**Product**
A battery-powered, self-propelled stretch wrapper. It drives round a standing pallet load by itself and winds film round it from bottom to top.

**Who needs it**
Warehouses with loads that are too large, too light or too scattered for a turntable. One operator walks the machine to a load, starts it and leaves it to finish.

**Wrapping**
- Loads from 600 x 600 mm upward, to 2.1 m tall
- Film's lower edge within 80 mm of the floor
- Travel of at least 80 m/min where the way is clear
- Full climb within 25 s
- Film stretched by about 230% or 300% before it reaches the load
- Reels: 500 mm wide, 76 mm core, up to 280 mm across and 16 kg
- Follows the load's outline by itself; any part that touches the load must stand 150 N
- Cuts the film at the end

**Size, mass and power**
- At most 1.9 m long with the wheels straight, and 3.1 m high at any moment
- At most 550 kg
- 24 V on board, 1.25 kW installed
- 1.5 hours of continuous wrapping per charge; recharges overnight from a 230 V socket

**Handling**
- Lifted from the side by forks of 125 x 45 mm, or by crane in one piece
- Load following can be switched off by hand for driving between loads
- No hand operation above 200 N

**Safety**
- If it touches a person at any speed, it stops before anything hard reaches them
- The descending part must not trap a foot
- Safety distances to ISO 13857, finger gaps to ISO 13854
- Must not tip over, even in an emergency stop

**Environment**
Indoors, on level, smooth concrete.

**Volume and maker**
- 300 a year
- The maker is a steel fabricator and machine builder
- Sheet and plate come in inch gauges; there are no injection-moulding or die-casting tools

**Design reasoning**

**What decides the layout**

The film must reach 2.1 m, so a heavy carriage climbs a tall mast on a short machine that brakes hard. Three cases follow: an emergency stop with the carriage raised, a person in the path, and lifting. I set a design mass of 450 kg. A piece-by-piece estimate comes nearer 484 kg, so the lifting eye is sized for 4,800 N.

**1. Mast over the driven axle, batteries ahead**

The carriage hangs behind the mast, where it clears the hood. A mast at the nose would put it among the steering and bumper. Two 130 Ah batteries and a 31.75 mm nose plate balance it. Two skids under the tail, 12 mm off the floor and 140 mm behind the axle, land at atan(12/140) = 5°.

**2. Steering by a sprung wheel**

Powered steering with distance sensors would need an actuator, and a sensor fault could steer into the load. Instead, a 340 mm feeler wheel sits on an arm fixed to the steered fork, and a spring turns the fork towards the load.

- The spring gives 43 Nm with the wheels straight. The feeler is 442 mm ahead of the kingpin, so it presses with 43/0.442 = 97 N.
- At 150 N the arm's 35 x 35 x 3 root sees 150 N x 552 mm / 3,780 mm³ = 22 MPa.
- Lock is 53° each way, on rubber pads. The front axle trails the kingpin by 10 mm, so the turning radius at the rear axle's middle is (580 x cos 53° - 10)/sin 53° = 425 mm, just outside the machine's flank.
- The S355 kingpin is 25 mm with a 12 mm bore for wires. With 2,000 N on the front wheels and friction of 0.6, a side slide gives 1,200 N x 240 mm / 1,450 mm³ = 199 MPa. Its two 6205 bearings carry the same moment. An emergency stop with the carriage raised puts about 2,800 N on the front wheels: 280 MPa, under S355's 335, but 8.6 kN on the lower bearing, over its static 7.8. A larger one must be chosen.

For hand driving, a 245 mm lever under the hood's lid slackens the spring. It goes past centre, and a damper slows its rise.

**3. Traction**

A bought 500 W transaxle of 30:1 turns 290 mm wheels at 100 rpm, or 91 m/min. It gives 42 Nm, so 42/0.145 = 290 N. Rolling at 3% of the weight takes 142 N and film pull up to 90 N. The brake gives 8 x 30/0.145 = 1,650 N.

**4. A bumper that folds while the machine stops**

A rigid bumper on slides can jam when struck on a corner. I use a foam cushion on a spring-steel hoop held only at its ends, with a contact strip all round. It yields about 490 mm, as far as the tiller's foot.

From 60 m/min I estimate 15 mm to trip, 50 for relay and brake, and 210 to stop with the carriage raised: 275 mm. From 80 it is 15 + 67 + 373 = 455 mm, which a hoop 150 mm shorter would miss by 115. From the transaxle's full 91 it would be 574 mm, more than the hoop has, so the driver is set to 80 at most. As that leaves only 35 mm, an ultrasonic sensor looking 750 mm past the bumper must also see a clear path before the driver allows more than 60. A switch at the kingpin also withdraws that release in sharp turns.

**5. Lift**

The carriage runs on four nylon sliders in channel rails, over a stroke of 1,800 mm. A spur gearbox at 85% would need only 180 W, but also a holding brake. An 80:1 worm box at 45% holds by itself and takes a 340 W motor. It gives 65 Nm on a 34.6 mm sprocket radius, or 1,880 N. With slider friction I estimate a need of 1,550 N.

The mast is two 3.04 mm folded halves. With 100 kg raised, its overhang and an emergency stop, the column's own mass included, give at most about 1,000 Nm at the joint. The flat side walls alone offer 2 x 3.04 x 194²/6 = 38,000 mm³, so 26 MPa.

An aluminium plate hangs under the carriage's floor. Lifted 2 mm, it opens the stop circuit. The run-on is about 7 mm of its 15. The plate reaches 5 mm past a full reel, which comes down to 58 mm above the floor and would overhang a plate of the floor's own outline by 74 mm.

**6. Stretching film with one motor**

Two motors would have to hold a speed ratio against the film's pull. One 280 W motor and gears hold it exactly: 20 to 80 teeth, then 42 to 42 for 4.0, or 46 to 38 for 3.3. At 400 rpm the 80 mm fast roller pays out 100 m/min, and 5.5 Nm is 137 N at its surface.

The door carries three idlers that fold the film 165° round each roller as it shuts, so the operator lays the film across them and threads only the dancer by hand. A sprung dancer measures slack and sets the motor's speed. A solenoid blade pricks the taut film, and the machine's pull tears it.

**7. Electrics and cables**

A two-channel safety relay controls two contactors in series, the drivers' enable inputs and the brake. Breakers face up under the hood's lid. Leads cross the deck in a duct clear of the latch. Four 6 mm cables reach the carriage through an energy chain of 48 mm bend radius, eight cable diameters.

**Making 300 a year**

- Chassis, fork, mast and carriage: mostly S235 plate, laser-cut, folded and MIG-welded; plasma for the nose plate, stop sector and stop block. Threads and fits are masked from the powder coat.
- Tubes and bars: sawn. The tiller's and latch's hubs are reamed after welding, which would distort a finished bore.
- Hood, mast cap, wheel discs, panel shell and head cover: vacuum-formed ABS, trimmed on a router. This needs draft, mostly 3°, and generous corners.
- Shafts and bearing housings: turned. Gears: 42CrMo4, hobbed, hardened, bores ground.
- Rollers: aluminium tube with moulded NBR. Bumper: moulded foam.
- Springs: coiled. The steering spring's 132 mm loop is beyond the plain hooks that our coiler makes, so that end is left straight, bent round pins in a jig, and the spring stress-relieved afterwards.
- Bought: transaxle, gearmotors, wheels, chains, bearings, damper, batteries, controls and sensors.

**Assembly and service**

1. Weld and coat the frames.
2. Fit transaxle, kingpin, fork, latch and spring.
3. Bolt on the mast's foot with the lift drive; drop in the trolley.
4. Build the column lying down, raise it on its hinge and bolt it. Chains, cables and guard plate follow.
5. Fit electrics, batteries and hood. The hood comes off without power once the photocell arm is swung up and the tiller pulled down.
6. Build the carriage on the bench, shim it to the trolley, then add reel, tiller, bumper and feeler.

**Check against the brief**

- Load height and lower edge: met; film spans 58 to 2,358 mm.
- 600 mm loads: to be tested; the 425 mm radius should allow them.
- 80 m/min: just met on a clear path with gentle turns, as travel is capped at 80; missed in sharp ones, as round small loads, where the machine is held to 60. Will the buyer accept that?
- Climb: 22 s at rated speed; slider friction to be tested.
- Stretch: met, 3.3 and 4.0 times.
- Reel: met, but tight; 280 mm leaves 28 mm to the hood, but only 2 mm to the head cover as the reel is lifted on.
- Touch force: met, 22 MPa at the arm's root, of S235's 235.
- Cutting: to be tested.
- Length and height: met, 1,866 mm and 2,764 mm, with the tiller up. Pulled down to its 60° stop, it makes the length about 1,950, which is missed; the stop must come 5° sooner.
- Mass: met at 450 kg by design and 484 by estimate; to be weighed.
- Power: met; motors total 1,120 W.
- Running time: to be tested; 130 Ah / 59 A is 2.2 h before losses at that current.
- Recharge: 130 Ah / 20 A is 6.5 h plus the final taper; to be tested.
- Forks: the openings fit, at 142 x 52 mm. Balance is to be tested: I estimate the centre of gravity about 155 mm ahead of the axle, right at the rear pocket's edge. The pockets are closed tubes with 52 - 45 = 7 mm of play, so the machine can rock there but not tip off the forks. Nose ballast that brings the centre well over the rear fork, within the 550 kg, must be worked out. Crane: one grade 8 eye; lift to be tested.
- Load following off by hand: met, by the latch. Hand force: 157 N to lift a 16 kg reel; about 145 N at the latch with the wheels straight, to be tested; missed at full left lock, where it rises to about 265 N. The lever must be barred from going down while the wheels are turned left; the slack spring lets the operator straighten them first. The bar must still let the wheels turn left once the lever is down, and has to be worked out.
- Contact with people: missed. A stop from 80 m/min takes 455 of the hoop's 490 mm, but its 0.91 mm strip is worked out for 340 mm of give only. Its stress and push over the full give must be worked out, and its gauge chosen by them. At 60 the bumper should hold; at 80 only 35 mm are left. Both stops are to be tested with the carriage raised. The feeler wheel and its arm stand out beside the bumper and carry no contact strip, so the target is missed there too. The arm points 45° forward, so a hinge alone would swing the wheel outward and jam it against the load. It must be padded, hinged and sprung to shorten as well, so that a push from ahead moves the wheel back along the load and opens the stop circuit. On the left the crush plate's disc stands 417 - 331 = 86 mm outside the bumper, and a full reel 81; the hood stands out by up to 35 on both sides. Folding cushions with contact strips, as deep as the stop is long, must cover them from ahead.
- Foot trapping: to be tested. By estimate 9 of the plate's 15 mm are used. At a full reel's edge the plate tilts and bends, so that it takes 5 mm to trip and 5 + 7 = 12 are used.
- Safety distances: met at the lift chain, which lies over 120 mm from the mast's 20 mm slots. The carriage's arms run in those slots, within a fingertip's reach, so the distance is missed there. Belts that travel with the arms must close the slots. At the film rollers the distance isn't shown: the gaps where the film enters and leaves the door have to be worked out. The finger gap is missed at the hood: the cutter passes it with at least 25 mm and a full 280 mm reel with 28, but the crush plate's disc reaches 5 mm past the reel and passes the hood's lower edge with 182 - 157 = 25, less up to 0.75 of play on its hangers. The disc must lose 3 mm there, and still covers the reel; the gap is then to be measured with the plate pushed forward. A spindle 15 mm further forward would leave the reel only 13.
- Tipping: not shown. With the carriage raised, a sudden turn peaks at 0.29 g by estimate and a wheel lifts at 0.35, but braking in that turn shifts weight to the narrow front track. This case must be worked out, the speed in turns set by it, and both tested.
- Floor: met on level, smooth concrete; skids and crush plate clear it by 12 mm, the plate's screw heads by 9.

The model that follows doesn't have the folding feeler arm, the slots' belts, the lever's bar or the other changes above yet, and its hoop keeps the 0.91 mm strip. Next:

1. Size the hoop's strip, folding arm, cushions, belts, bar, kingpin bearing and ballast, work out the film rollers' gaps and braking in a turn, and try the arm beside a load.
2. Draw these changes before release.
3. Ask the buyer about speed.

design.py (build123d, millimetres) builds the pieces and their assembly, and ends with product, the parts list, where each made piece names the folder of its shop programs. Its other words: bodies: what moves as one, the first standing still; joins: how the copies of a body hold; joints: a tree, each at 0 in the pose drawn; stops: copies that meet at the end of a range; couples: gears, screws, belts and cables; followers: pushed along until they touch; rolls: how it runs on the floor; springs: their two ends; cables: drawn only; order: each copy with the way it comes from, and how far; show: about six seconds of the product at work; along: threaded on before the wire is fixed; carries: the load of its use; yearly: how many are made in a year; spec: the ratings, loads, sizes and flows of such a product; drives: what moves each axis; tools: tool points with their payload. Part 1 of 6:

FILE: design.py
"""Self-propelled pallet stretch wrapper. x runs rearward from the rear axle, y to the machine's right."""

import math
from collections import defaultdict
from contextlib import contextmanager
from functools import cache

from build123d import *


# ---- Stock
T1, T2, T3, T5, T6, T10, T19, T32 = 0.91, 1.9, 3.04, 4.76, 6.35, 9.53, 19.05, 31.75  # sheet and plate gauges
BEND_R = {T2: 2.5, T3: 4, T5: 6, T6: 10}
CLEAR = {3: 3.4, 4: 4.5, 5: 5.5, 6: 6.6, 8: 9, 10: 11, 12: 13}  # clearance holes
CLINCH_HOLE = 6.4  # for an M5 self-clinching nut
PITCH = {3: 0.5, 4: 0.7, 5: 0.8, 6: 1, 8: 1.25, 10: 1.5, 12: 1.75, 16: 2, 20: 2.5}
BEARINGS = {"6001": (12, 17.1, 28, 8), "6003": (17, 22.8, 35, 10), "6005": (25, 32, 47, 12),  # bore, inner ring, outside, width
            "6203": (17, 24.4, 40, 12), "6204": (20, 28.6, 47, 14), "6205": (25, 33.6, 52, 15)}
KEYS = {14: (5, 5, 3, 2.3), 20: (6, 6, 3.5, 2.8), 25: (8, 7, 4, 3.3)}  # DIN 6885 by shaft: width, height, depth in shaft, in hub
TIGHT, SEAT_FIT, KEY_PLAY = 0.05, 0.016, 0.06  # interference of press fits and of N7 bearing seats; play of a key in its hub

# ---- Chassis
WHEEL_R, WHEEL_IN, WHEEL_OUT, HUB_IN, HUB_OUT, DISC_HOLE = 145, 265, 343, 268, 352, 30.5
POCKET_W, POCKET_H, POCKET_WALL, POCKET_R, POCKET_HALF, POCKET_X = 150, 60, 4, 6, 346, (-465, -225)
BELLY = 236
DECK_Z = BELLY + POCKET_H
DECK = DECK_Z + T10
SIDE = 343
INSIDE = SIDE - T6
NOSE_X, TAIL_X, KEEL = POCKET_X[0] - POCKET_W / 2, 140, 30
NOSE_LINE = [(NOSE_X, SIDE - 1), (-645, 285, 85), (-774, 0, 325), (-645, -285, 85), (NOSE_X, 1 - SIDE)]
BULKHEAD_X, WEB_Y = -222, 255
SKID_Z, SKID_Y = 12, (90, 170)  # two skids under the tail land at 5 degrees, long before the machine can tip back
SKIRT_KNEE, SKIRT_TOE = -232, 3  # the left skirt turns in by 3 degrees
INLET, HATCH, PORT_SCREWS = (-192, 208), (-52, 208), [(-13, -19), (13, 19)]  # the hatch is measured from the knee
INLET_DEPTH = 36
PAD_Z, PAD_Y, PAD_X = WHEEL_R + 35, 190, 36  # transaxle pads
DECK_GROMMETS = [(-118, 225), (-118, -290)]
GROMMET_D, EARTH = 28, (-70, -318)

# ---- Hood
HOOD_WALL, HOOD_NOSE, HOOD_TAIL, HOOD_HALF, HOOD_FOOT, HOOD_TOP = 3, -765, 159, 366, 240, 727
# Round one side from nose to tail: x, y, and the heights of the lower rib, upper rib, crease and shoulder.
HOOD_STATIONS = [
    (-765, 40, 374, 450, 500, 552), (-748, 110, 368, 438, 496, 557), (-728, 155, 362, 424, 494, 560),
    (-709, 186, 324, 400, 490, 563), (-696, 204, 320, 394, 490, 565), (-699, 224, 320, 391, 492, 567),
    (-668, 282, 320, 390, 498, 575), (-600, 340, 323, 396, 512, 598), (-510, 365, 325, 407, 528, 625),
    (-420, 366, 325, 426, 552, 646), (-370, 366, 330, 441, 566, 656), (-280, 366, 360, 468, 592, 672),
    (-150, 366, 402, 508, 618, 692), (-10, 366, 422, 534, 640, 704), (122, 366, 416, 540, 644, 702),
    (159, 366, 414, 540, 644, 682), (159, 327, 414, 540, 644, 682), (159, 100, 414, 540, 644, 682)]
# The lines that run round it: which height, rise above it, and inset at nose, side and tail. Each rib is a ledge between two lines, sloped at 50 degrees
HOOD_LINES = [(0, -2, 7, 6, 8), (0, 10, 18, 16, 15), (1, -1, 22, 21, 20), (1, 16, 37, 35, 28),
              (2, 0, 42, 39, 32), (3, 0, 68, 54, 35), (3, 13, 80, 65, 42), (3, 56, 142, 212, 112)]
HOOD_RIDGE = [(-760, 566), (-645, 591), (-556, 615), (-380, 664), (-270, 692), (-140, 717), (-30, HOOD_TOP), (83, 721), (170, 700)]
HOOD_HEM = [(-780, 346), (-748, 338, 40), (-724, 327, 15), (-707, 295, 12), (20, 306, 60), (55, 294, 40), (112, 255, 8), (146, 283, 15), (175, 283)]
HOOD_WASTE = [*HOOD_HEM, (HOOD_HEM[-1][0], 200), (HOOD_HEM[0][0], 200)]
TRAY_X, TRAY_Z, TRAY_SLOPE = -625, 588, 3.5
TRAY = Plane((TRAY_X, 0, TRAY_Z)).rotated((0, -TRAY_SLOPE, 0))
TRAY_RIM = [(-620, 42, 594), (-582, 100, 596), (-508, 140, 604), (-380, 140, 644), (-270, 140, 673),
            (-140, 140, 699), (-30, 140, 710), (70, 140, 705), (106, 140, 684), (126, 152, 662), (136, 185, 662), (200, 190, 662), (200, 60, 662)]
TRAY_LINES = [(0, 22, 6), (5, 55, 7.5), (9.5, 80, 10.5), (13, 97, 14.5), (15.5, 108, 19.5), (17, 116, 25), (22, 135, 60)]  # round the rim: rise, and flare at nose and side
NOTCH_X, NOTCH_HALF, NOTCH_R = -128, 136, 12
RELIEF_X, RELIEF_HALF, RELIEF_Z = 122, 176, 634  # ends the notch where the tray's floor meets the tail
HOOD_HATCH = (-548, -160, 88, 25)  # from, to, half width, corner: under the lid lie the spring latch and all breakers
STAY_Y, STAY_X, STAY_W, STAY_FOOT = 118, (-570, -132), 32, 34
STAY_SCREWS = [(STAY_X[0] - 22, 0), (STAY_X[1] + 22, 0)]
HOOD_SCREWS = (140, 440)  # along the tray
# The tray's black floor is a hinged steel lid. It lies on a rubber rim round the hatch, and opens past centre against the tray's wall
RIM_W, RIM_T, LID_EDGE, LID_SWING, LID_KNOB = 8, 6, -98, 116.9, (440, 70)
LEAF_X, LEAF_T, LEAF_SCREWS = (129, 451), 1.5, [(x, -78) for x in (150, 290, 430)]
KNUCKLE_Y, KNUCKLE_R = -103.5, (RIM_T + T2 + LEAF_T) / 2

# ---- Steering, measured from the kingpin with the wheels straight
KING_X, STEER_POSE, STEER_LOCK = -580, 38, 53  # there the sector meets its pad; arm, tiller and bumper have room to swing on to 60
FORK_HALF, FORK_FOOT, FORK_TOP, FORK_FRONT, FORK_REAR = 62, 20, 212, -198, 137
FORK_TIP = -280  # the cheeks end behind the tiller's foot, out of the bumper's way
FORK_PORT, PORT_D = (-157, 168), 8
FORK_IN = FORK_HALF - T6
FRONT_AXLE, FRONT_R, FRONT_IN, HUB_W = (10, 100), 100, 88, 50
SECTOR_R, SECTOR_HALF = 128, 62
STOP_ANGLE = 180 - SECTOR_HALF - STEER_LOCK
STOP_PAD, STOP_R, STOP_BACK = (64, 40, 20), 62, 140  # rubber pads: along the sector's edge, thick, high; one takes the spring's 25 J in about 7 degrees
KING_LOW, KING_TOP, KING_BOLT_R, KING_FLATS = 240, DECK + 10, 45, 21
CRANK_Z, CRANK_R, CAM_R, CAM_EDGES = KING_TOP + 10, 70, 65, (205, 248)
FAST_STEER = 25  # steered further to the right than this, or 18 to the left, the machine slows to 60 m/min
POST_H, POST_D, POST_NECK, NECK_L, PIVOT_D = 55, 20, 15, 30, 15.94  # spring posts and pivot pins
# The latch's grip lies under the tray's lid and swings up into the open. Down, its post is past centre; up, the spring is slack from lock to lock.
LATCH, LATCH_R, LATCH_ANGLE, LATCH_SWING, LEVER_L, LEVER_ANGLE, LEVER_W = (-265, 520), 125, 33, 130, 245, 190, 36
LEVER_Y, LATCH_HUB_L, BUSH_SEAT, BUSH_FLANGE, STOP_PIN_D, STOP_H = 17, 60, 22, 3, 20, 24
LATCH_Y = LEVER_Y - T10 - BUSH_FLANGE - LATCH_HUB_L / 2
STAND_Y = (LATCH_Y + LATCH_HUB_L / 2 - 4 - T6, LATCH_Y - LATCH_HUB_L / 2)
DAMPER_D, DAMPER_L, DAMPER_SCREWS, DAMPER_KEY = 70, 36, [(-44, 0), (44, 0)], (14, 20, 18)
# 6.8 N/mm and 100 of stretch with the wheels straight: 43 Nm on the kingpin and 97 N at the feeler
STEERING_SPRING, LONG_LOOP = dict(wire=5.5, outer=38, active_coils=40.25, free_length=386), 132
TILLER_PIVOT, TILLER_SWING, TILLER_D, TILLER_WALL = (-258, 65), 60, 45, 2
TILLER_HEEL, TILLER_LEAN, TILLER_RISE, TILLER_R, TILLER_BEND, TILLER_REACH = (-271, 140), 5, 308, 410, 58, 238
GRIP_D, GRIP_WALL, GRIP_R, GRIP_HALF, GRIP_TAPER, GRIP_ROOT, GRIP_AT = 22, 2, 50, 195, 15, 14, (30, 210)
BUTTON_AT = (155, 178)
FOOT_EDGE = 29  # the foot's front edge lies this far from the pivot
STOP_REACH, STOP_BEARING = 45, 15  # the pin behind the pivot that the folded tiller's heel meets
SPRING_BARS, SPRING_Y, BAR_D, BAR_NECK, BAR_HALF = [(-236, 125), (10, 150)], 73, 10, 8, 83
# The tiller's springs are wound without initial tension. Their pull follows its weight, so it comes up gently against its buffer
TILLER_SPRING = dict(wire=2.7, outer=16, active_coils=83, free_length=250)
BUFFER_D, BUFFER_H, TILLER_BUFFER_Z = 30, 30, 190
BUMPER_X, BUMPER_R, BUMPER_W, BUMPER_END, BUMPER_LOW, BUMPER_TOP = -480, 300, 62, -48, 17, 122
GUARD_IN, GUARD_OUT, GUARD_GAP, GUARD_WALL, GUARD_SLOT, GUARD_PORT = 187, 331, 3, 3, 19, 10
FLOOR_BARS, FLOOR_SCREWS = (20, 110), (-36, 36)
# The bumper is a foam cushion on a hoop of spring strip that is held only at its ends. A contact strip runs all round the hoop,
# so a touch on nose, quarter or flank stops the drives; the hoop then folds in while the machine brakes. It has 490 of give, as far as
# the tiller's foot. The strip is worked out for a hoop 150 shorter, which at 340 pushes with 94 N and bears 1180 MPa of the 1440 that it springs back from.
# A stop from 80 m/min takes 455: 15 to trip, 67 for relay and brake, and 373 with the carriage raised on a floor of friction 0.6.
HOOP_T, HOOP_Z, HOOP_END, CONTACT_STRIP = T1, (27, 107), -84, (4, 19)
HOOP_R, HOOP_MIDDLE = BUMPER_R + T6 / 2, sum(HOOP_Z) / 2
CLAMP_X, CLAMP_SCREWS = (-132, -56), [(x, z) for x in (-119, -97) for z in (45, 89)]
ROD_D, ROD_Z, ROD_X = 12, 80, (-80, 78)
LUG_X = (22, 66)
# A sensor on the fork's right cheek looks 750 past the bumper. Only a clear path releases 60 to 80 m/min; slowing down takes at most 570
PATH_AT, PATH_SENSOR, PATH_SCREWS = (-166, 98, 192), (44, 26, 30), [(-17, 0), (17, 0)]
ARM_TUBE, ARM_WALL, ARM_KNEE, ARM_Z, ARM_ANGLE = 35, 3, (109.5, 180), 182.5, 45
ARM_W, ARM_H, ARM_SKIN, ARM_STUB, ARM_RUN, ARM_RISE, ARM_CRANK = 60, 40, 2, 435, (210, 480, 850), 100, 45
ARM_BOLTS, NUT_HOLE = (320, 365, 410), 24
FEELER_AT, FEELER_R, FEELER_Z, BOSS_Z, BOSS_D, KNOB_Z = 780, 170, 110, (236, 306), 42, 248
FEELER_SPINDLE_L = BOSS_Z[1] - FEELER_Z  # at its lowest setting it hangs on a keeper, so a slack knob can't drop the wheel

# ---- Mast
MAST_X, MAST_HALF, MAST_R, MAST_LIP, MAST_TOP = 40, 125, 25, 82, 2462
MAST_FRONT, MAST_REAR, MAST_IN = MAST_X - MAST_HALF, MAST_X + MAST_HALF, MAST_HALF - T3
SPLIT, HINGE_X, HINGE_Y = 640, -110, 60  # the column is raised on this hinge and bolted; chains, cables and guard plate go in afterwards
FLANGE_BOLTS = [(x, s * 105) for x in (-48, 45) for s in (1, -1)]
FLANGE_DOWELS = [(18, s * 106) for s in (1, -1)]  # the rails of both halves are welded over one mandrel, with the flanges dowelled together
FOOT_BOLTS = [(x, 168) for x in (-60, 25, 110)]
RAIL_X, RAIL_W, RAIL_H, RAIL_WALL = 110, 50, 38, 4
COVER_Z, COVER_HALF = (675, 2428), 76
COVER_SCREWS = [(s * 66, z) for z in range(690, 2420, 430) for s in (1, -1)]
MAST_VENT = (27, 832)
WINDOWS = [(700, 960), (1130, 1570), (2150, 2405)]
GUARD_HALF, TAB_H, TAB_SCREWS = 62, 30, [(-22, 18), (22, 18)]  # leaves slots of 20 to the lips of column and bracket, over 120 from the chain (ISO 13857)
LANE_X, GUIDE_Z = -68, (985, 1105, 1650, 2080)  # the cables climb the column's front wall
CAP_WALL, CAP_H = 2, 40
CAP_TOP = MAST_TOP + T10 + CAP_WALL
EYE, BEACON, BEACON_Z, BEACON_STEM = (28, 0), (106, -25), CAP_TOP + 1.3, 24
CAP_HOLES = [(EYE[0] - MAST_X, EYE[1], 32), (BEACON[0] - MAST_X, BEACON[1], 17)]  # the eye's collar bears on the steel
CHAIN_P, SPROCKET_TEETH, TOOTH_W, SPROCKET_L = 12.7, 17, 7.2, 28  # ISO 606 08B-1
SPROCKET_R = CHAIN_P / 2 / math.sin(math.pi / SPROCKET_TEETH)
LIFT_SPAN, STROKE = 157.5 * CHAIN_P, 1800
LIFT_BOLT_R, LIFT_SPIGOT, ADJUSTER_Y, BLOCK = 42.5, 70, 24, 25  # the face of a size 050 worm box
TROLLEY_X, TROLLEY_HALF, TROLLEY_Z = 70, 80, (DECK + BUFFER_H, MAST_TOP - BUFFER_H - STROKE)
SLIDER, SLIDER_Z, SLIDER_SCREWS, SLIDER_SEAT, SLIDER_BORE, SLIDER_R = (41.4, 60, 36.7), (372, 596), (-16, 16), 16.5, 12.7, 4
SLIDER_CHAMFER = 3  # clears the channel's root radius, and leads the slider over the rails' joint
K2_HEIGHT, K2_HOLE, K2_HOLES, K2_LINKS = 8.89, 4.3, [(y * CHAIN_P, z * CHAIN_P / 2) for y in (-1, 1) for z in (-1, 1)], (-CHAIN_P, CHAIN_P)  # ISO 606 08B K2
ANCHOR, ANCHOR_Z, ANCHOR_SCREWS = (25, 45, 50), 470, [(y, z + step) for step in K2_LINKS for y, z in K2_HOLES]
LIFT_AXLE = (TROLLEY_X - ANCHOR[0] - K2_HEIGHT - SPROCKET_R, 372)
LIMIT_Y, LIMIT_IN, LIMIT_X, LIMIT_SCREWS = -40, 40, 48, [(-23, -8), (-23, 8)]
# The energy chain hangs in a trough beside the lift chain: height, width, wall and bend radius, 8 diameters of its cables
DRAG_H, DRAG_W, DRAG_WALL, DRAG_R = 19, 28, 2, 48
DRAG_Y, DRAG_LOW, DRAG_ENDS, DRAG_TONGUE, DRAG_SCREWS = -73, 490, (1440, 520), 36, (12, 26)
DRAG_X = TROLLEY_X - T5 - DRAG_H / 2 - DRAG_R
TROUGH_X, TROUGH_HALF, TROUGH_DEPTH, TROUGH_Z = DRAG_X - DRAG_R - DRAG_H / 2, DRAG_W / 2 + 2, 26, (SPLIT + T10, 1485)
CAP_RELIEF = 15  # trolley and lugs are cut back under the mast cap's skirt, which leaves the top buffer its travel
CARRIAGE_BOLTS, CARRIAGE_LUG_Z = [(184, z) for z in (365, 485, 605)], (340, TROLLEY_Z[1] - CAP_RELIEF)
LUG_Y = TROLLEY_HALF + T1  # the lugs go over the trolley with room to spare, and are shimmed to it

# ---- Panel, measured from its middle on the mast's side
PANEL_Z, PANEL_WALL, PANEL_FLOOR, PANEL_WINDOW = 1345, 3, 68, (67, 154, 36)
# Round one half from the top: the foot, the crest's height, the recess.
PANEL_STATIONS = [((45, 234), 66, (30, 162)), ((78, 224), 68, (64, 162)), ((95, 215), 69, (73, 162)), ((98, 190), 73, (73, 152)),
                  ((107, 70), 80, (73, 60)), ((107, -70), 80, (73, -60)), ((98, -190), 73, (73, -152)), ((95, -215), 69, (73, -162)),
                  ((78, -226), 68, (64, -164)), ((45, -240), 66, (30, -169))]
PANEL_POSTS = [(x, y) for x in (-40, 40) for y in (-147.5, 147.5)]
SCREEN_Y, SCREEN_STUDS = 64, [(x, y) for x in (-61, 61) for y in (-62, 62)]
PANEL_KEYS = {"start": (-24, -67), "pause": (-45, -109), "reset": (24, -67), "power": (45, -109), "stop": (0, -134)}
PANEL_LAMP, PANEL_CABLE_Z, GASKET_T, FOAM_T = (0, -89), 1305, 1.5, 2
PLUG_GRIP = 0.08  # tube plugs grip by ribs that fold over; they are drawn plain and pressed in
FACE_OUTLINE = [(-71, 160, 7), (-71, -159, 9), (0, -168, 400), (71, -159, 9), (71, 160, 7)]

# ---- Carriage, at the foot of its stroke
# A light plate hangs under the whole carriage. Lifted 2 it ends the descent, which runs on for 7 of its 15
CRUSH_Z, CRUSH_TRAVEL, HANGER_D, HANGER_HEAD = 12, 15, 10, 36
HANGERS = [(228, -10, 90), (228, 235, -90), (424, -144, 180), (345, 340, 180)]  # x, y, and the way to its switch; the third rises just clear of a full reel
FLAT_SWITCH, FLAT_SWITCH_SCREWS = (9, 37, 17, 6), [(29, -5), (29, 5)]  # from and to, measured from the hanger; width, height
FLOOR_Z, TOP_Z, BACK_X, BACK_Y, BACK_LIPS = CRUSH_Z + T3 + CRUSH_TRAVEL, 657, 200, (-118, 312), (230, 245)
FLOOR, TOP = FLOOR_Z + T10, TOP_Z + T10
HEAD_X, HEAD_Y, HEAD_H, HEAD_WALL, HEAD_DRAFT, HEAD_HOLE = (195, 475), (-130, 320), 304, 3, 3, 110
# Under the hand hole a well shuts the gears off. Only the selector's smooth knob stands in it, with 3 round its stem
WELL_DEPTH, WELL_WALL, WELL_FLANGE, WELL_HOLE = 97, 2, 136, 18
HEAD_SCREWS, HEAD_SCREW_Z = [(258, -1), (228, 1), (340, 1)], 688
LEDGE, LEDGE_Y, LEDGE_SCREWS = 20, (-38, 299), (-26, 60, 170, 272)
REEL, REEL_D, REEL_FULL, REEL_H, CORE_BORE, SPINDLE_D, SPINDLE_TOP = (327, -272), 210, 280, 500, 76, 20, 662  # a full reel passes the hood with 28
FLOOR_OUTLINE = [(BACK_X - 6, BACK_Y[0] - 8, 20), (REEL[0] - 66, -170, 30), (REEL[0] - 66, REEL[1] - 66, 65.9), (REEL[0] + 66, REEL[1] - 66, 65.9),
                 (REEL[0] + 66, -195, 30), (438, -170, 15), (438, 358, 30)]
TUBE_Z, RING_Z, FELT_T = 78, 493, 3
SLOW, FAST, ROLLER_D, CORE_D, ROLLER_Z, NECK_Z, PIN_Z = (305, -20), (305, 115), 80, 70, (43, 590), 612, 601
CORE_WALL, ROLLER_SEAT, SEAT_L = 5, 62, 22  # the rollers' tube and its end plugs
PINION, WHEEL, FIXED, SLIDING, FINE, COARSE, BACKLASH, GEAR_W = 20, 80, (42, 46), (42, 38), 1.5, 2, 0.15, 12
FIRST_SPAN, SECOND_SPAN = FINE * (PINION + WHEEL) / 2, COARSE * (FIXED[0] + SLIDING[0]) / 2
COUNTER_Y = (SECOND_SPAN**2 - FIRST_SPAN**2 + (FAST[1] - SLOW[1]) ** 2) / 2 / (FAST[1] - SLOW[1])
COUNTER = (SLOW[0] + math.sqrt(SECOND_SPAN**2 - COUNTER_Y**2), SLOW[1] + COUNTER_Y)
SPROCKET_Z, WHEEL_Z, GEAR_Z, SHIFT, SLEEVE_L, DETENT_Z, BRIDGE_Z, PINION_W = 670, 707, 727, 27, 45, 35, 785, 24
FAST_KEY, SLOW_KEY, COUNTER_KEY = (14, SPROCKET_Z + 22, 36), (20, GEAR_Z + 29, 50, 0.04), (20, WHEEL_Z + 35, 63)  # shaft, height, length, P9 interference
SELECTOR_D, RING_BOLT_R = 19.94, {"6005": 31.5, "6003": 24}
RING_DOWEL, RING_DOWELS = 3, (-75, 75)  # two dowels locate each bearing housing
DOWEL_SEAT, DOWEL_SLIP = RING_DOWEL - 0.01, RING_DOWEL + 0.1  # reamed for ISO 2338 m6 dowels, which are pressed into the housing and slip into its plate
PILLARS, PILLAR_SPIGOT = [(400, -5), (400, 112), (262, 48)], (10, 4)  # spigots in reamed holes locate the bridge
FILM_SPAN = 10.5 * CHAIN_P
MOTOR, MOTOR_Z, MOTOR_BOLT_R, GEARBOX_H = (FAST[0], FAST[1] + FILM_SPAN), 713, 52, 64
MOTOR_FEET = [(x, y) for x in (-85, 85) for y in (-36, -8)]
DOOR_POST, DOOR_X, DOOR_Y, DOOR_SWING, DOOR_BOLT, DOOR_GAP, BOLT_STROKE = (395, 296), 428, (-78, 262), 70, (394, -101), 4.5, 9
END_PLAY, SENSING_GAP = 1, 2.5  # door, dancer, rollers, idlers and countershaft stand on their lower bushes or bearings, and are free above
DOOR_Z = (FLOOR + DOOR_GAP, TOP_Z - DOOR_GAP - END_PLAY)
DOOR_WALLS = {"side": (252, -75), "baffle": (331, 180)}  # free edge, y: they box both rollers in, and end 6 from an idler
IDLER_Z, IDLER_L, IDLER_D, IDLER_WALL, IDLER_GAP = DOOR_Z[0] + T3, DOOR_Z[1] - DOOR_Z[0] - 2 * T3, 35, 5, 3
FILM_MARGIN = 8  # of idler tube below the web's lower edge
FILM_Z = round(IDLER_Z + IDLER_GAP + FILM_MARGIN)
REEL_Z = FILM_Z - 1
# The reel unwinds anticlockwise from above. Its film is laid across both rollers, and the door's three idlers fold it 165 degrees round each:
# guide idler, slow roller, first idler, fast roller, second idler; then it passes dancer and exit idler.
GUIDE_R, GUIDE_ANGLE, FINGER_R, FINGER_ANGLE = 392, 245.5, 265, 235.5  # guide and first idler, about the door's post
DANCER, DANCER_ARM, DANCER_SWING, TAIL_R, TAIL_ANGLE, DANCER_ANCHOR = (290, 295), (68, -42), 30, 40, 210, (240, 165)
PIVOT_FLATS = 15
DANCER_SPRING = dict(wire=2.5, outer=16, active_coils=28, free_length=98)  # 40 to 90 N of film tension
HEAD_SENSORS = [(364, 128), (371, 271)]  # door and dancer
CUTTER_Y, CUTTER_Z, CUTTER_X, CUTTER_STROKE = BACK_Y[1] + T3 + 15, 285, 244, 30  # passes the hood with a finger's room, 25 (ISO 13854)
LIP_SCREW_X, CUTTER_SCREWS, SHIELD_X, SHIELD_Z, SHIELD_SCREWS = 230, (-22, 22), 14, 38, (20, 34)
SOLENOID_SCREWS, BLADE_SEAT, BLADE_SCREW, BLADE_TIP, PLUNGER_FLAT = [(-52, -8), (-52, 8)], (1, 11), 7, 21, 3
SOLENOID_L, SHIELD_Y = 60, 36
PHOTOCELL, PHOTOCELL_SCREWS = (5, 350, 750), (-19, 19)
EYE_ARM_Y, EYE_PIVOT, EYE_STOP_R, EYE_SWING, EYE_PIN_D, EYE_PLAY = 325, (LIP_SCREW_X, 630), 30, 80, 10, 0.4
CARRIAGE_PORTS, TOP_PORT = [(-25, 612), (250, 612), (270, 330)], (243, -18)
HEAD_TERMINALS = (330, -96)

# ---- Electrics
BATTERY, BATTERY_X, BATTERY_Y, STRAP_X, STRAP_HALF = (410, 176, 227), -350, 195, -320, 100
BATTERY_PAD, BATTERY_LIP = (80, 20, 4), 2  # foam pads on the tray's four walls take up the case's tolerance; the lid stands proud of the case
BATTERY_STUDS = [(STRAP_X, s * BATTERY_Y + k * STRAP_HALF) for s in (1, -1) for k in (1, -1)]
PLATE_Y, PLATE_X, PLATE_HALF, PLATE_H = 192, 15, 107, 335
PLATE_FEET = [(-80, 22), (80, 22)]
RAIL_L, RAIL_SCREWS = 210, (-95, 0, 95)
RAIL_Y, BUS_X, SAFETY_X, BRAKE_X = 287, 60, -20, -75
SHELF, SHELF_L, SHELF_Y, SHELF_RAIL, SHELF_SCREWS, SHELF_FEET = (-402, -48, 500), 146, (-96, -10), 130, (-58, 58), [(-40, -70), (40, -70)]
BREAKERS = {"Main breaker": 36, "Branch breaker": 9, "Control breaker": -9, "Lift breaker": -27, "Film breaker": -45}
SHROUD, SHROUD_WALL, SHROUD_SCREWS = (116, 96, 74), 2, [(-65, -27), (65, 27)]
DUCT, DUCT_X, DUCT_SCREWS = (40, 190, 60), -110, [(0, -72), (0, 72)]
FUSE_L = 48
BOARD, BOARD_AT, BOARD_T, BOARD_LIFT = (120, 80), (-42, 188), 1.6, 10
BOARD_HOLES = [(x, y) for x in (-55, 0, 55) for y in (-35, 35)]
CHARGER_AT, CHARGER_SCREWS = (0, 85), [(x, y) for x in (-98, 98) for y in (-35, 35)]
DRIVERS, DRIVER_SCREWS = [(-72, 95), (0, 95), (72, 95)], [(0, -56), (0, 56)]
CONTACTORS_AT, CONTACTOR_SCREWS = [(-55, 200), (50, 200)], [(-36, 0), (36, 0)]
TERMINALS_AT, TERMINAL_SCREWS = (65, 200), [(-36, 0), (36, 0)]

GREY, BLACK, RED = "#b7bdc6 paint", "#1d1d1f paint", "#c8101e plastic"
X, Y, Z = Vector(1, 0, 0), Vector(0, 1, 0), Vector(0, 0, 1)
CUT, KEEP, MIDDLE, BOTH = Mode.SUBTRACT, Mode.INTERSECT, [(0, 0)], (1, -1)


# ======== Sketches and features

def polar(radius, angle, about=(0, 0)):
    return about[0] + radius * math.cos(math.radians(angle)), about[1] + radius * math.sin(math.radians(angle))


def circle_of(radius, count, start=0, about=(0, 0)):
    return [polar(radius, start + 360 * k / count, about) for k in range(count)]


def heading(a, b):
    return math.degrees(math.atan2(b[1] - a[1], b[0] - a[0]))


def tan(angle):
    return math.tan(math.radians(angle))


def shifted(points, by):
    return [(u + by[0], v + by[1], *rest) for u, v, *rest in points]


def rect(u0, u1, v0, v1, r=0):
    return [(u0, v0, r), (u1, v0, r), (u1, v1, r), (u0, v1, r)]


def centred(w, h, r=0):
    return rect(-w / 2, w / 2, -h / 2, h / 2, r)


def across(axis, at):
    """The sketch plane square to an axis. Its coordinates are the two other axes, in the order x, y, z."""
    return {"x": Plane.YZ.offset(at), "y": Plane.XZ.offset(-at), "z": Plane.XY.offset(at)}[axis]


def outline(points, plane=Plane.XY):
    """A sketch from its corners (u, v) or (u, v, radius)."""
    spots, corners, edges = [Vector(p[0], p[1]) for p in points], [], []
    for k, (spot, point) in enumerate(zip(spots, points)):
        if len(point) < 3 or not point[2]:
            corners.append([spot])
            continue
        back, on = (spots[k - 1] - spot).normalized(), (spots[(k + 1) % len(spots)] - spot).normalized()
        half = math.radians(back.get_angle(on)) / 2
        reach, sag = point[2] / math.tan(half), point[2] * (1 / math.sin(half) - 1)
        corners.append([spot + back * reach, spot + (back + on).normalized() * sag, spot + on * reach])
    for before, corner in zip(corners[-1:] + corners, corners):
        if (corner[0] - before[-1]).length > 1e-5:
            edges.append(Edge.make_line(before[-1], corner[0]))
        if len(corner) == 3:
            edges.append(Edge.make_three_point_arc(*corner))
    return plane * Face(Wire(edges))


def faces_of(line, t):
    """The two faces of a sheet bent along a line, with its thickness to the left. A corner may name its inside radius."""
    spots, near, far = [Vector(p[0], p[1]) for p in line], [], []
    lefts = [Z.cross(b - a).normalized() for a, b in zip(spots, spots[1:])]
    for point, spot, a, b in zip(line, spots, lefts[:1] + lefts, lefts + lefts[-1:]):
        turn, inside = a.cross(b).Z, point[2] if len(point) > 2 else BEND_R[t]
        radii = (0, 0) if abs(turn) < 1e-9 else (inside + t, inside) if turn > 0 else (inside, inside + t)
        other = spot + (a + b) * (t / (1 + a.dot(b)))
        near.append((spot.X, spot.Y, radii[0]))
        far.append((other.X, other.Y, radii[1]))
    return near, far


def bent(line, t):
    near, far = faces_of(line, t)
    return near + far[::-1]


def prism(axis, points, start=-3000, end=3000, mode=Mode.ADD):
    extrude(outline(points, across(axis, start)), end - start, dir={"x": X, "y": Y, "z": Z}[axis], mode=mode)


def rounds(axis, d, spots, start, end, mode=Mode.ADD):
    discs = [across(axis, start) * Pos(u, v) * Face(Wire.make_circle(d / 2)) for u, v in spots]
    extrude(discs, end - start, dir={"x": X, "y": Y, "z": Z}[axis], mode=mode)


def holes(axis, d, spots, start=-3000, end=3000):
    rounds(axis, d, spots, start, end, CUT)


def turned(profile, mode=Mode.ADD):
    """Revolves corners (r, z) or (r, z, chamfer) about z."""
    spots, points = [Vector(p[0], p[1]) for p in profile], []
    for k, (spot, point) in enumerate(zip(spots, profile)):
        ends = [spot + (spots[n % len(spots)] - spot).normalized() * point[2] for n in (k - 1, k + 1)] if len(point) > 2 else [spot]
        points += [(p.X, p.Y) for p in ends]
    revolve(outline(points, Plane.XZ), Axis.Z, mode=mode)


def moulded(profile):
    """Revolves corners (r, z) or (r, z, radius) about z."""
    revolve(outline(profile, Plane.XZ), Axis.Z)


def end_thread(d, z, way, depth):
    """A blind tapped hole on the axis, with the tap drill's run-on and point."""
    core, run = (d - PITCH[d]) / 2, depth + 3 * PITCH[d]
    turned([(0, z), (d / 2, z), (d / 2, z + way * depth), (core, z + way * depth), (core, z + way * run), (0, z + way * (run + core / tan(59)))], CUT)


def key_seat(shaft, z, length, tight=0):
    width, depth = KEYS[shaft][0] - tight, KEYS[shaft][2]
    prism("x", rect(-width / 2, width / 2, z - length / 2, z + length / 2, width / 2), shaft / 2 - depth, shaft, CUT)


def keyway(shaft):
    width, _, _, depth = KEYS[shaft]
    prism("z", rect(0, shaft / 2 + depth, -(width + KEY_PLAY) / 2, (width + KEY_PLAY) / 2), mode=CUT)


def box_tube(w, h, wall, start, end, mitres=(0, 0), bevels=(0, 0), r=None):
    """Along x; mitres slant the ends across the width, bevels across the height."""
    r = r or 2 * wall
    prism("x", centred(w, h, r), start - w, end + w)
    prism("x", centred(w - 2 * wall, h - 2 * wall, r - wall), mode=CUT)
    axis, (a, b) = ("y", bevels) if any(bevels) else ("z", mitres)
    prism(axis, [(start - w * tan(a), -w), (end - w * tan(b), -w), (end + w * tan(b), w), (start + w * tan(a), w)], mode=KEEP)


def sunk(rings, wall):
    """Rings of a skin's control points, each moved in by the wall. They run clockwise seen from above."""
    out = []
    for j, ring in enumerate(rings):
        out.append([])
        for i, point in enumerate(ring):
            alongs = [point - ring[i - 1], ring[(i + 1) % len(ring)] - point]
            ups = [rings[b][i] - rings[a][i] for a, b in ((j - 1, j), (j, j + 1)) if a >= 0 and b < len(rings)]
            normals = [along.cross(up).normalized() for along in alongs for up in ups]
            mean = sum(normals, Vector()) / len(normals)
            out[-1].append(point + mean * (wall / mean.dot(mean)))
    return out


def softened(rings, by):
    """Breaks each crease into two."""
    ease = lambda ring, other: [p + (q - p) * min(by / (q - p).length, 0.3) for p, q in zip(ring, other)]
    return [rings[0], *(ease(ring, other) for below, ring, above in zip(rings, rings[1:], rings[2:]) for other in (below, above)), rings[-1]]


def terraced(rings, wall, first, last):
    """A solid that flows along each ring and creases at it. The end rings lie on the planes first and last."""
    finer = [[p * 0.75 + ring[(i + s) % len(ring)] * 0.25 for i, p in enumerate(ring) for s in (-1, 1)] for ring in rings]
    rings, wires = sunk(finer, wall), []
    for k, plane in ((0, first), (-1, last)):
        rings[k] = [p - plane.z_dir * (p - plane.origin).dot(plane.z_dir) for p in rings[k]]
    for ring in rings:
        n = len(ring) // 2
        a, b, knots = (ring[0] + ring[-1]) / 2, (ring[n - 1] + ring[n]) / 2, [0, 0, *range(n + 1), n, n]
        wires.append(Wire([Edge.make_bspline([a, *ring[:n], b], knots, 2), Edge.make_bspline([b, *ring[n:], a], knots, 2)]))
    return Solid.make_loft(wires, ruled=True)


def gear_sketch(module, teeth):
    """Involute teeth of 20 degrees, one of them on +x."""
    pitch = module * teeth / 2
    base, root, tip = pitch * math.cos(math.radians(20)), pitch - 1.25 * module, pitch + module
    involute = lambda r: math.degrees(math.tan(math.acos(base / r)) - math.acos(base / r))
    half = lambda r: 90 / teeth - math.degrees(BACKLASH / 2 / pitch) + involute(pitch) - involute(max(r, base))
    foot, step, edges = max(base, root), 360 / teeth, []
    for k in range(teeth):
        at = lambda r, side, turn=0: polar(r, (k + turn) * step + side * half(r))
        for side in BOTH:
            edges.append(Edge.make_three_point_arc(at(foot, side), at((foot + tip) / 2, side), at(tip, side)))
            if foot > root:
                edges.append(Edge.make_line(at(root, side), at(foot, side)))
        edges.append(Edge.make_three_point_arc(at(tip, -1), at(tip, 0), at(tip, 1)))
        edges.append(Edge.make_three_point_arc(at(root, 1), at(root, 0, 0.5), at(root, -1, 1)))
    return Face(Wire(edges))


def at(x=0, y=0, z=0, up=Z, side=None):
    """A place whose z points up and whose x points to side."""
    up = Vector(up)
    return Location(Plane((x, y, z), x_dir=side if side is not None else Y if abs(up.X) > 0.9 else X, z_dir=up))


# ======== Places that follow from the sizes

STEER = Pos(KING_X, 0, 0) * Rot(0, 0, -STEER_POSE)
ARM = Pos(*ARM_KNEE, 0) * Rot(0, 0, 90 + ARM_ANGLE)
SLEEVE_Z = ARM_Z + ARM_TUBE / 2 + ARM_SKIN - ARM_H / 2
CROSS_TUBE, ARM_HEAD = (-FORK_HALF - 2, ARM_KNEE[1]), (ARM_RUN[1] + ARM_RISE / tan(ARM_CRANK), ARM_RUN[2])
RISER_L, BOSS_HOLE = math.hypot(ARM_RISE, ARM_HEAD[0] - ARM_RUN[1]), BOSS_D + 0.2
SKIRT_FRONT = Pos(SKIRT_KNEE, -SIDE, 0) * Rot(0, 0, -SKIRT_TOE)
TILLER = Pos(TILLER_HEEL[0], 0, TILLER_HEEL[1]) * Rot(0, -TILLER_LEAN, 0)
TILLER_HEAD = Pos(TILLER_R, 0, TILLER_RISE) * Rot(0, TILLER_BEND, 0) * Pos(-TILLER_R, 0, 0)
TILLER_STOP = polar(STOP_REACH, STOP_BEARING, TILLER_PIVOT)
GUARD_POSTS = [polar(260, 45 + s * 22) for s in BOTH]
LATCH_POST, LATCH_GRIP = polar(LATCH_R, LATCH_ANGLE), polar(LEVER_L, LEVER_ANGLE)
LATCH_GAP = (360 + LATCH_ANGLE - LATCH_SWING - LEVER_ANGLE) / 2  # one pin between the lever's arms stops it both ways
LATCH_STOP = polar((LEVER_W + STOP_PIN_D) / 2 / math.sin(math.radians(LATCH_GAP)), LEVER_ANGLE + LATCH_GAP)
EYE_PINS = [EYE_PIVOT, polar(EYE_STOP_R, 270, EYE_PIVOT)]
DOOR_STOP = polar(22, DOOR_SWING - 90, polar(19 + 6.5, DOOR_SWING, DOOR_POST))  # an M8 screw's head
DOOR_IDLERS = {"guide idler": polar(GUIDE_R, GUIDE_ANGLE, DOOR_POST), "first idler": polar(FINGER_R, FINGER_ANGLE, DOOR_POST), "second idler": (308, 186)}
DANCER_TAIL = polar(TAIL_R, TAIL_ANGLE)
DANCER_SPRING_Z = DOOR_Z[1] - 17


def spot(place, x=0, y=0, z=0):
    return (place * Pos(x, y, z)).position


def between(a, b, neck, sizes):
    """The ends of a spring that is hooked over the necks of two posts, at the middle of its wire."""
    way = (b - a).normalized() * (neck + sizes["wire"]) / 2
    return a - way, b + way


STEER_HOOKS = between(spot(STEER, 0, CRANK_R, CRANK_Z + T10 + POST_H), Vector(LATCH[0] + LATCH_POST[0], LEVER_Y + POST_H, LATCH[1] + LATCH_POST[1]), POST_NECK, STEERING_SPRING)
STEER_HOOKS = (STEER_HOOKS[0] - (STEER_HOOKS[1] - STEER_HOOKS[0]).normalized() * 2.4, STEER_HOOKS[1])  # the front loop lies aslant on its post
TILLER_HOOKS = between(*(Vector(x, 0, z) for x, z in SPRING_BARS), BAR_NECK, TILLER_SPRING)
DANCER_HOOKS = between(Vector(*polar(TAIL_R, TAIL_ANGLE, DANCER), DANCER_SPRING_Z), Vector(*DANCER_ANCHOR, DANCER_SPRING_Z), 6, DANCER_SPRING)


# ======== Formed shells. Each body with its wall taken off is also the forming tool.

@cache
def hood_body(wall, with_tray=True):
    stations = HOOD_STATIONS + [(x, -y, *z) for x, y, *z in HOOD_STATIONS[::-1]]
    rim = TRAY_RIM + [(x, -y, z) for x, y, z in TRAY_RIM[::-1]]

    def ring(height, nose, side, tail):
        return [Vector(x + nose - (nose + tail) * (x - HOOD_NOSE) / (HOOD_TAIL - HOOD_NOSE), y * (1 - side / HOOD_HALF), height(z)) for x, y, *z in stations]

    def tray_ring(height, nose, side):
        return [Vector(x - nose * (x / TRAY_X) ** 8, y * (1 + side / NOTCH_HALF), height(x, z)) for x, y, z in rim]

    skin = [ring(lambda z: HOOD_FOOT, 0, 0, 0), *(ring(lambda z: z[line] + rise, *insets) for line, rise, *insets in HOOD_LINES), ring(lambda z: 800, 160, 222, 120)]
    floor = lambda rise, out: tray_ring(lambda x, z: TRAY_Z + rise + (x - TRAY_X) * tan(TRAY_SLOPE), 5 * out, out)
    tray = [floor(0, -6), floor(1.5, -2.5), floor(4.5, 0), *(tray_ring(lambda x, z: z + rise, *out) for rise, *out in TRAY_LINES), tray_ring(lambda x, z: 810, 140, 66)]
    with BuildPart() as body:
        add(terraced(softened(skin, 4.5), wall, across("z", HOOD_FOOT - wall), across("z", 800)))
        with BuildSketch(Plane.XZ):
            with BuildLine():
                ridge = Spline(*[(x, z - wall) for x, z in HOOD_RIDGE])
                Polyline(ridge @ 1, (HOOD_RIDGE[-1][0], 900), (HOOD_RIDGE[0][0], 900), ridge @ 0)
            make_face()
            with Locations((0, HOOD_TOP - wall + 50)):
                Rectangle(300, 100)
        extrude(amount=400, both=True, mode=CUT)
        if with_tray:
            add(terraced(tray, -wall, TRAY.offset(-wall), across("z", 810)), mode=CUT)
    return body.part


def make_hood():
    start, end, half, corner = HOOD_HATCH
    with BuildPart() as hood:
        add(hood_body(0))
        add(hood_body(HOOD_WALL), mode=CUT)
        prism("y", HOOD_WASTE, -400, 400, CUT)
        prism("z", rect(NOTCH_X, 200, -NOTCH_HALF, NOTCH_HALF, NOTCH_R), 0, 800, CUT)
        prism("z", rect(start, end, -half, half, corner), 0, 800, CUT)
        prism("x", rect(-RELIEF_HALF, RELIEF_HALF, RELIEF_Z - 8, RELIEF_Z + 8, 7.9), RELIEF_X, 200, CUT)
        with Locations(TRAY), Locations(*[(x, s * STAY_Y) for x in HOOD_SCREWS for s in BOTH]):
            Cylinder(CLEAR[6] / 2, 12, mode=CUT)
    return hood.part


def make_tray_lid():
    with BuildPart() as lid:
        prism("z", [(46, -130, 122), (490, -130, 6), (490, 130, 6), (46, 130, 122)], 0, T2)
        prism("z", rect(0, 490, LID_EDGE, 200, 6), mode=KEEP)
        holes("z", CLEAR[4], [*LEAF_SCREWS, LID_KNOB])
    return lid.part


def round_hatch(out):
    """This far outside the hatch's edge, on the tray's floor."""
    start, end, half, corner = HOOD_HATCH
    return rect(start - TRAY_X - out, end - TRAY_X + 1 + out, -half - out, half + out, corner + out)


def make_hatch_rim():
    with BuildPart() as rim:
        prism("z", round_hatch(RIM_W), 0, RIM_T)
        prism("z", round_hatch(0), mode=CUT)
    return rim.part


def disc_body(wall):
    """Wheel disc: a low dome with three scallops. Its inside meets the tyre's face at z = 0."""
    up = CAP_WALL - wall
    with BuildPart() as body:
        moulded([(0, -3 - wall), (131 + up + wall, -3 - wall), (123 + up / 2, 4 + up, 6 + up), (45, HUB_OUT - WHEEL_OUT + up, 300), (0, HUB_OUT - WHEEL_OUT + up)])
        with Locations(*[(x, y, 2.5 + up) for x, y in circle_of(268, 3, 10)]):
            Cone(206 - up * 0.36, 224 - up * 0.36, 15, align=(Align.CENTER, Align.CENTER, Align.MIN), mode=CUT)
    return body.part


def make_wheel_disc():
    with BuildPart() as disc:
        add(disc_body(0))
        add(disc_body(CAP_WALL), mode=CUT)
        split(bisect_by=Plane.XY)
        holes("z", DISC_HOLE, MIDDLE)
    return disc.part


def band_section(inner, outer, low, wall):
    """An upturned trough with 3 degrees of draft, between two radii."""
    top = BUMPER_TOP - wall
    lean = (top - low) * tan(3)
    return [(inner + wall, low), (outer - wall, low), (outer - wall - lean, top, 8 - wall), (inner + wall + lean, top, 8 - wall)]


def along_bumper(section, end, mode=Mode.ADD):
    """A section (radius, z) round the nose's arc, about its middle, and back along both flanks to the end."""
    revolve(outline(section, Plane.YZ), Axis.Z, 180, mode=mode)
    for s in BOTH:
        prism("x", [(s * y, *rest) for y, *rest in section], 0, end - BUMPER_X, mode)


def bumper_body():
    with BuildPart() as body:
        along_bumper(band_section(BUMPER_R - BUMPER_W / 2, BUMPER_R + BUMPER_W / 2, BUMPER_LOW, 0), BUMPER_END)
    return body.part

def bumper_slot():
    """The room for hoop and contact strip, open below, and wider over the clamps."""
    top, outer = HOOP_Z[1], HOOP_R + HOOP_T + CONTACT_STRIP[0]
    lean = (top - BUMPER_LOW) * tan(1)
    with BuildPart() as slot:
        along_bumper([(HOOP_R, BUMPER_LOW), (outer + lean, BUMPER_LOW), (outer, top), (HOOP_R, top)], BUMPER_END)
        for s in BOTH:
            pocket = [(-13 - lean, BUMPER_LOW), (13 + lean, BUMPER_LOW), (13, top), (-13, top)]
            prism("x", shifted(pocket, (s * BUMPER_R, 0)), CLAMP_X[0] - 4 - BUMPER_X, BUMPER_END - BUMPER_X)
    return slot.part


def make_bumper():
    """Soft polyurethane foam with its own skin."""
    with BuildPart() as bumper:
        add(bumper_body())
        add(bumper_slot(), mode=CUT)
    return bumper.part


def guard_body(wall):
    end = [(-50, 0), (GUARD_GAP + wall - FORK_FOOT * tan(3), 0), (GUARD_GAP + wall + (200 - FORK_FOOT) * tan(3), 200), (-50, 200)]
    with BuildPart() as body:
        revolve(outline([p[:2] for p in band_section(GUARD_IN, GUARD_OUT, FORK_FOOT + 0.5, wall)], Plane.XZ), Axis.Z, 90)
        prism("x", end, mode=CUT)
        prism("y", end, mode=CUT)
        fillet(body.edges().filter_by_position(Axis.Z, FORK_FOOT + 5, 200), 8 - wall)
    return body.part


def make_side_guard():
    slot = [(BUMPER_R - GUARD_SLOT / 2, 0), (BUMPER_R + GUARD_SLOT / 2, 0), *rect(BUMPER_R - GUARD_SLOT / 2, BUMPER_R + GUARD_SLOT / 2, 0, ROD_Z + GUARD_SLOT / 2, GUARD_SLOT / 2)[2:]]
    with BuildPart() as guard:
        add(guard_body(0))
        add(guard_body(GUARD_WALL), mode=CUT)
        for axis in "xy":  # a slot in each end, so that it serves either side
            prism(axis, slot, 0, 20, CUT)
        holes("z", CLEAR[6], GUARD_POSTS)
        with Locations(at(*polar(GUARD_IN + 5, 45), ROD_Z, X + Y, Z)):
            Cylinder(GUARD_PORT / 2, 20, mode=CUT)  # cable hole
    return guard.part


def cap_body(wall):
    half = MAST_HALF + 5.5 - wall
    lean = (CAP_H - wall) * tan(3)
    with BuildPart() as body:
        loft([outline(centred(2 * (half - less), 2 * (half - less), MAST_R + 8.5 - wall - less), across("z", z)) for z, less in ((-CAP_H, 0), (-wall, lean))], ruled=True)
        fillet(body.edges().group_by(Axis.Z)[-1], 5.5 - wall)
    return body.part


def make_mast_cap():
    with BuildPart() as cap:
        add(cap_body(0))
        add(cap_body(CAP_WALL), mode=CUT)
        for x, y, d in CAP_HOLES:
            holes("z", d, [(x, y)])
    return cap.part


def panel_body(wall):
    stations = PANEL_STATIONS + [((-a[0], a[1]), h, (-b[0], b[1])) for a, h, b in PANEL_STATIONS[::-1]]
    flank = lambda side, end, height: [Vector(x * (1 - side / 107), y * (1 - end / 236), height(h)) for (x, y), h, _ in stations]
    recess = lambda out, height: [Vector(x * (1 + out / 73), y * (1 + out / 162), height(h)) for _, h, (x, y) in stations]
    rings = [flank(-0.5, -1, lambda h: -7), flank(5, 9, lambda h: h - 8), flank(11, 15, lambda h: h), recess(11, lambda h: 69 + h / 7),
             recess(3, lambda h: 65 + h / 7), recess(0, lambda h: PANEL_FLOOR)]
    with BuildPart() as body:
        add(terraced(softened(rings, 2.5), wall, across("z", -7), across("z", PANEL_FLOOR - wall)))
    return body.part


def make_panel_shell():
    half, high, corner = PANEL_WINDOW
    with BuildPart() as shell:
        add(panel_body(0))
        add(panel_body(PANEL_WALL), mode=CUT)
        split(bisect_by=Plane.XY.offset(0.2))
        prism("z", centred(2 * half, 2 * high, corner), 0, 100, CUT)  # its corners locate on the four posts
    return shell.part


def head_body(wall):
    (x0, x1), (y0, y1) = HEAD_X, HEAD_Y
    lean = (HEAD_H - wall) * tan(HEAD_DRAFT)
    with BuildPart() as body:
        loft([outline(rect(x0 + wall + less, x1 - wall - 1.8 * less, y0 + wall + less, y1 - wall - less, 22 - wall), across("z", z)) for z, less in ((0, 0), (HEAD_H - wall, lean))], ruled=True)
        fillet(body.edges().group_by(Axis.Z)[-1], 11 - wall)
    return body.part


def head_screw(x, side):
    """Where a screw's head bears on the head cover's left (-1) or right (1) wall."""
    y = HEAD_Y[side > 0] - side * (HEAD_SCREW_Z - TOP_Z) * tan(HEAD_DRAFT)
    return at(x, y, HEAD_SCREW_Z, (0, side, tan(HEAD_DRAFT)))


def make_head_cover():
    with BuildPart() as cover:
        add(head_body(0))
        add(head_body(HEAD_WALL), mode=CUT)
        holes("z", HEAD_HOLE, [SLOW])  # hand hole over the selector
        with Locations(*[Pos(0, 0, -TOP_Z) * head_screw(*screw) for screw in HEAD_SCREWS]):
            Cylinder(CLEAR[5] / 2, 12, mode=CUT)
    return cover.part


def well_body(wall):
    """Upside down, from its flange."""
    out = WELL_WALL - wall
    mouth, floor = HEAD_HOLE / 2 + 1 + out, WELL_DEPTH + out
    with BuildPart() as body:
        moulded([(0, 0), (mouth, 0), (mouth - floor * tan(HEAD_DRAFT), floor, 10 + out), (0, floor)])
    return body.part


def make_selector_well():
    with BuildPart() as well:
        add(well_body(0))
        prism("z", centred(WELL_FLANGE, WELL_FLANGE), 0, WELL_WALL)
        add(well_body(WELL_WALL), mode=CUT)
        holes("z", WELL_HOLE, MIDDLE)
    return well.part


# ======== Chassis

def make_deck():
    right = [(NOSE_X, INSIDE), (TAIL_X, INSIDE), (TAIL_X, 60, 8), (MAST_REAR - T2, 44)]
    with BuildPart() as deck:
        prism("z", faces_of(NOSE_LINE, T5)[0] + [(x, -y, *r) for x, y, *r in right] + right[::-1], 0, T10)
        holes("z", 70.4, [(KING_X, 0)])
        holes("z", 8, circle_of(KING_BOLT_R, 4, 45, (KING_X, 0)))
        holes("z", GROMMET_D, DECK_GROMMETS)
        holes("z", 10, [(x, s * y) for x, y in FOOT_BOLTS for s in BOTH])
        holes("z", 8, [(TROLLEY_X + T6 / 2, 0), *BATTERY_STUDS])
        holes("z", 6, [(x, s * STAY_Y) for x, _ in STAY_SCREWS for s in BOTH])
        holes("z", 6, [(PLATE_X + x, s * (PLATE_Y + y)) for x, y in PLATE_FEET for s in BOTH])
        holes("z", 6, shifted(SHELF_FEET, (SHELF[0], 0)))
        holes("z", 4, shifted(DUCT_SCREWS, (DUCT_X, 0)))
        holes("z", 5, [EARTH, *shifted(LIMIT_SCREWS, (LIMIT_X, LIMIT_Y))])
    return deck.part


def make_fork_pocket():
    with BuildPart() as pocket:
        box_tube(POCKET_W, POCKET_H, POCKET_WALL, -POCKET_HALF, POCKET_HALF, r=POCKET_R)
    return pocket.part


def nose_faces():
    """The nose band's two faces. Its square ends stop where their inner corners touch the fork pocket."""
    slope = heading(NOSE_LINE[1], NOSE_LINE[0])
    x, y = polar(-T5 * tan(slope), slope, NOSE_LINE[0])
    return faces_of([(x, y), *NOSE_LINE[1:-1], (x, -y)], T5)


def make_nose_band():
    outer, inner = nose_faces()
    with BuildPart() as band:
        prism("z", outer + inner[::-1], 0, POCKET_H)
    return band.part


def make_nose_floor():
    """Thick, as counterweight to the raised carriage."""
    with BuildPart() as floor:
        prism("z", [(x + (0.12 if r else 0), y, r) for x, y, r in nose_faces()[1]], 0, T32)
        prism("z", rect(KING_X - 38, 0, -38, 38, 37), mode=CUT)
    return floor.part


def make_kerb():
    with BuildPart() as kerb:
        prism("z", bent([(-668, 190), (-752, 0, 300), (-668, -190)], T3), 0, 48)
    return kerb.part


def skirt_sketch(front):
    """The skirt's side view, given its front edge from the top down."""
    step = POCKET_X[1] + POCKET_W / 2
    return [*front, (0, 12), (0, WHEEL_R), (TAIL_X, 247), (TAIL_X, 316), (step, 316), (step, BELLY)]


def make_left_skirt():
    with BuildPart() as skirt:
        prism("z", bent([polar(340, 180 - SKIRT_TOE, (SKIRT_KNEE, -SIDE)), (SKIRT_KNEE, -SIDE), (TAIL_X, -SIDE)], T6), 0, 330)
        prism("y", skirt_sketch([(-600, BELLY), (-600, 12)]), mode=KEEP)
        holes("y", 2 * WHEEL_R + 16, [(0, WHEEL_R)])
        front = Plane(SKIRT_FRONT * at(up=-Y))
        extrude(outline([(-400, 300), (-306, 300), (-306, 172, 5), (-165, 156, 25), (-144, 0), (-400, 0)], front), 20, both=True, mode=CUT)
        for plane, middle in ((front, HATCH), (across("y", -SIDE), INLET)):
            with Locations(plane * Pos(*middle)):
                Cylinder(14, 30, mode=CUT)
                with Locations(*PORT_SCREWS):
                    Cylinder(2, 30, mode=CUT)
    return skirt.part


def make_right_skirt():
    """Cut back for the feeler arm."""
    with BuildPart() as skirt:
        prism("y", skirt_sketch([(BULKHEAD_X - 4, BELLY), (BULKHEAD_X - 4, 140, 12), (-385, 140, 20), (-380, 12)]), INSIDE, SIDE)
        holes("y", 2 * WHEEL_R + 16, [(0, WHEEL_R)])
    return skirt.part


def make_pocket_filler():
    with BuildPart() as filler:
        prism("z", centred(POCKET_X[1] - POCKET_X[0] - POCKET_W, POCKET_H), 0, T6)
    return filler.part


def make_service_hatch():
    with BuildPart() as hatch:
        prism("z", centred(52, 52, 8), 0, T2)
        holes("z", CLEAR[4], PORT_SCREWS)
    return hatch.part


def make_bulkhead():
    with BuildPart() as bulkhead:
        prism("x", rect(-INSIDE, INSIDE, KEEL, BELLY), 0, T10)
    return bulkhead.part
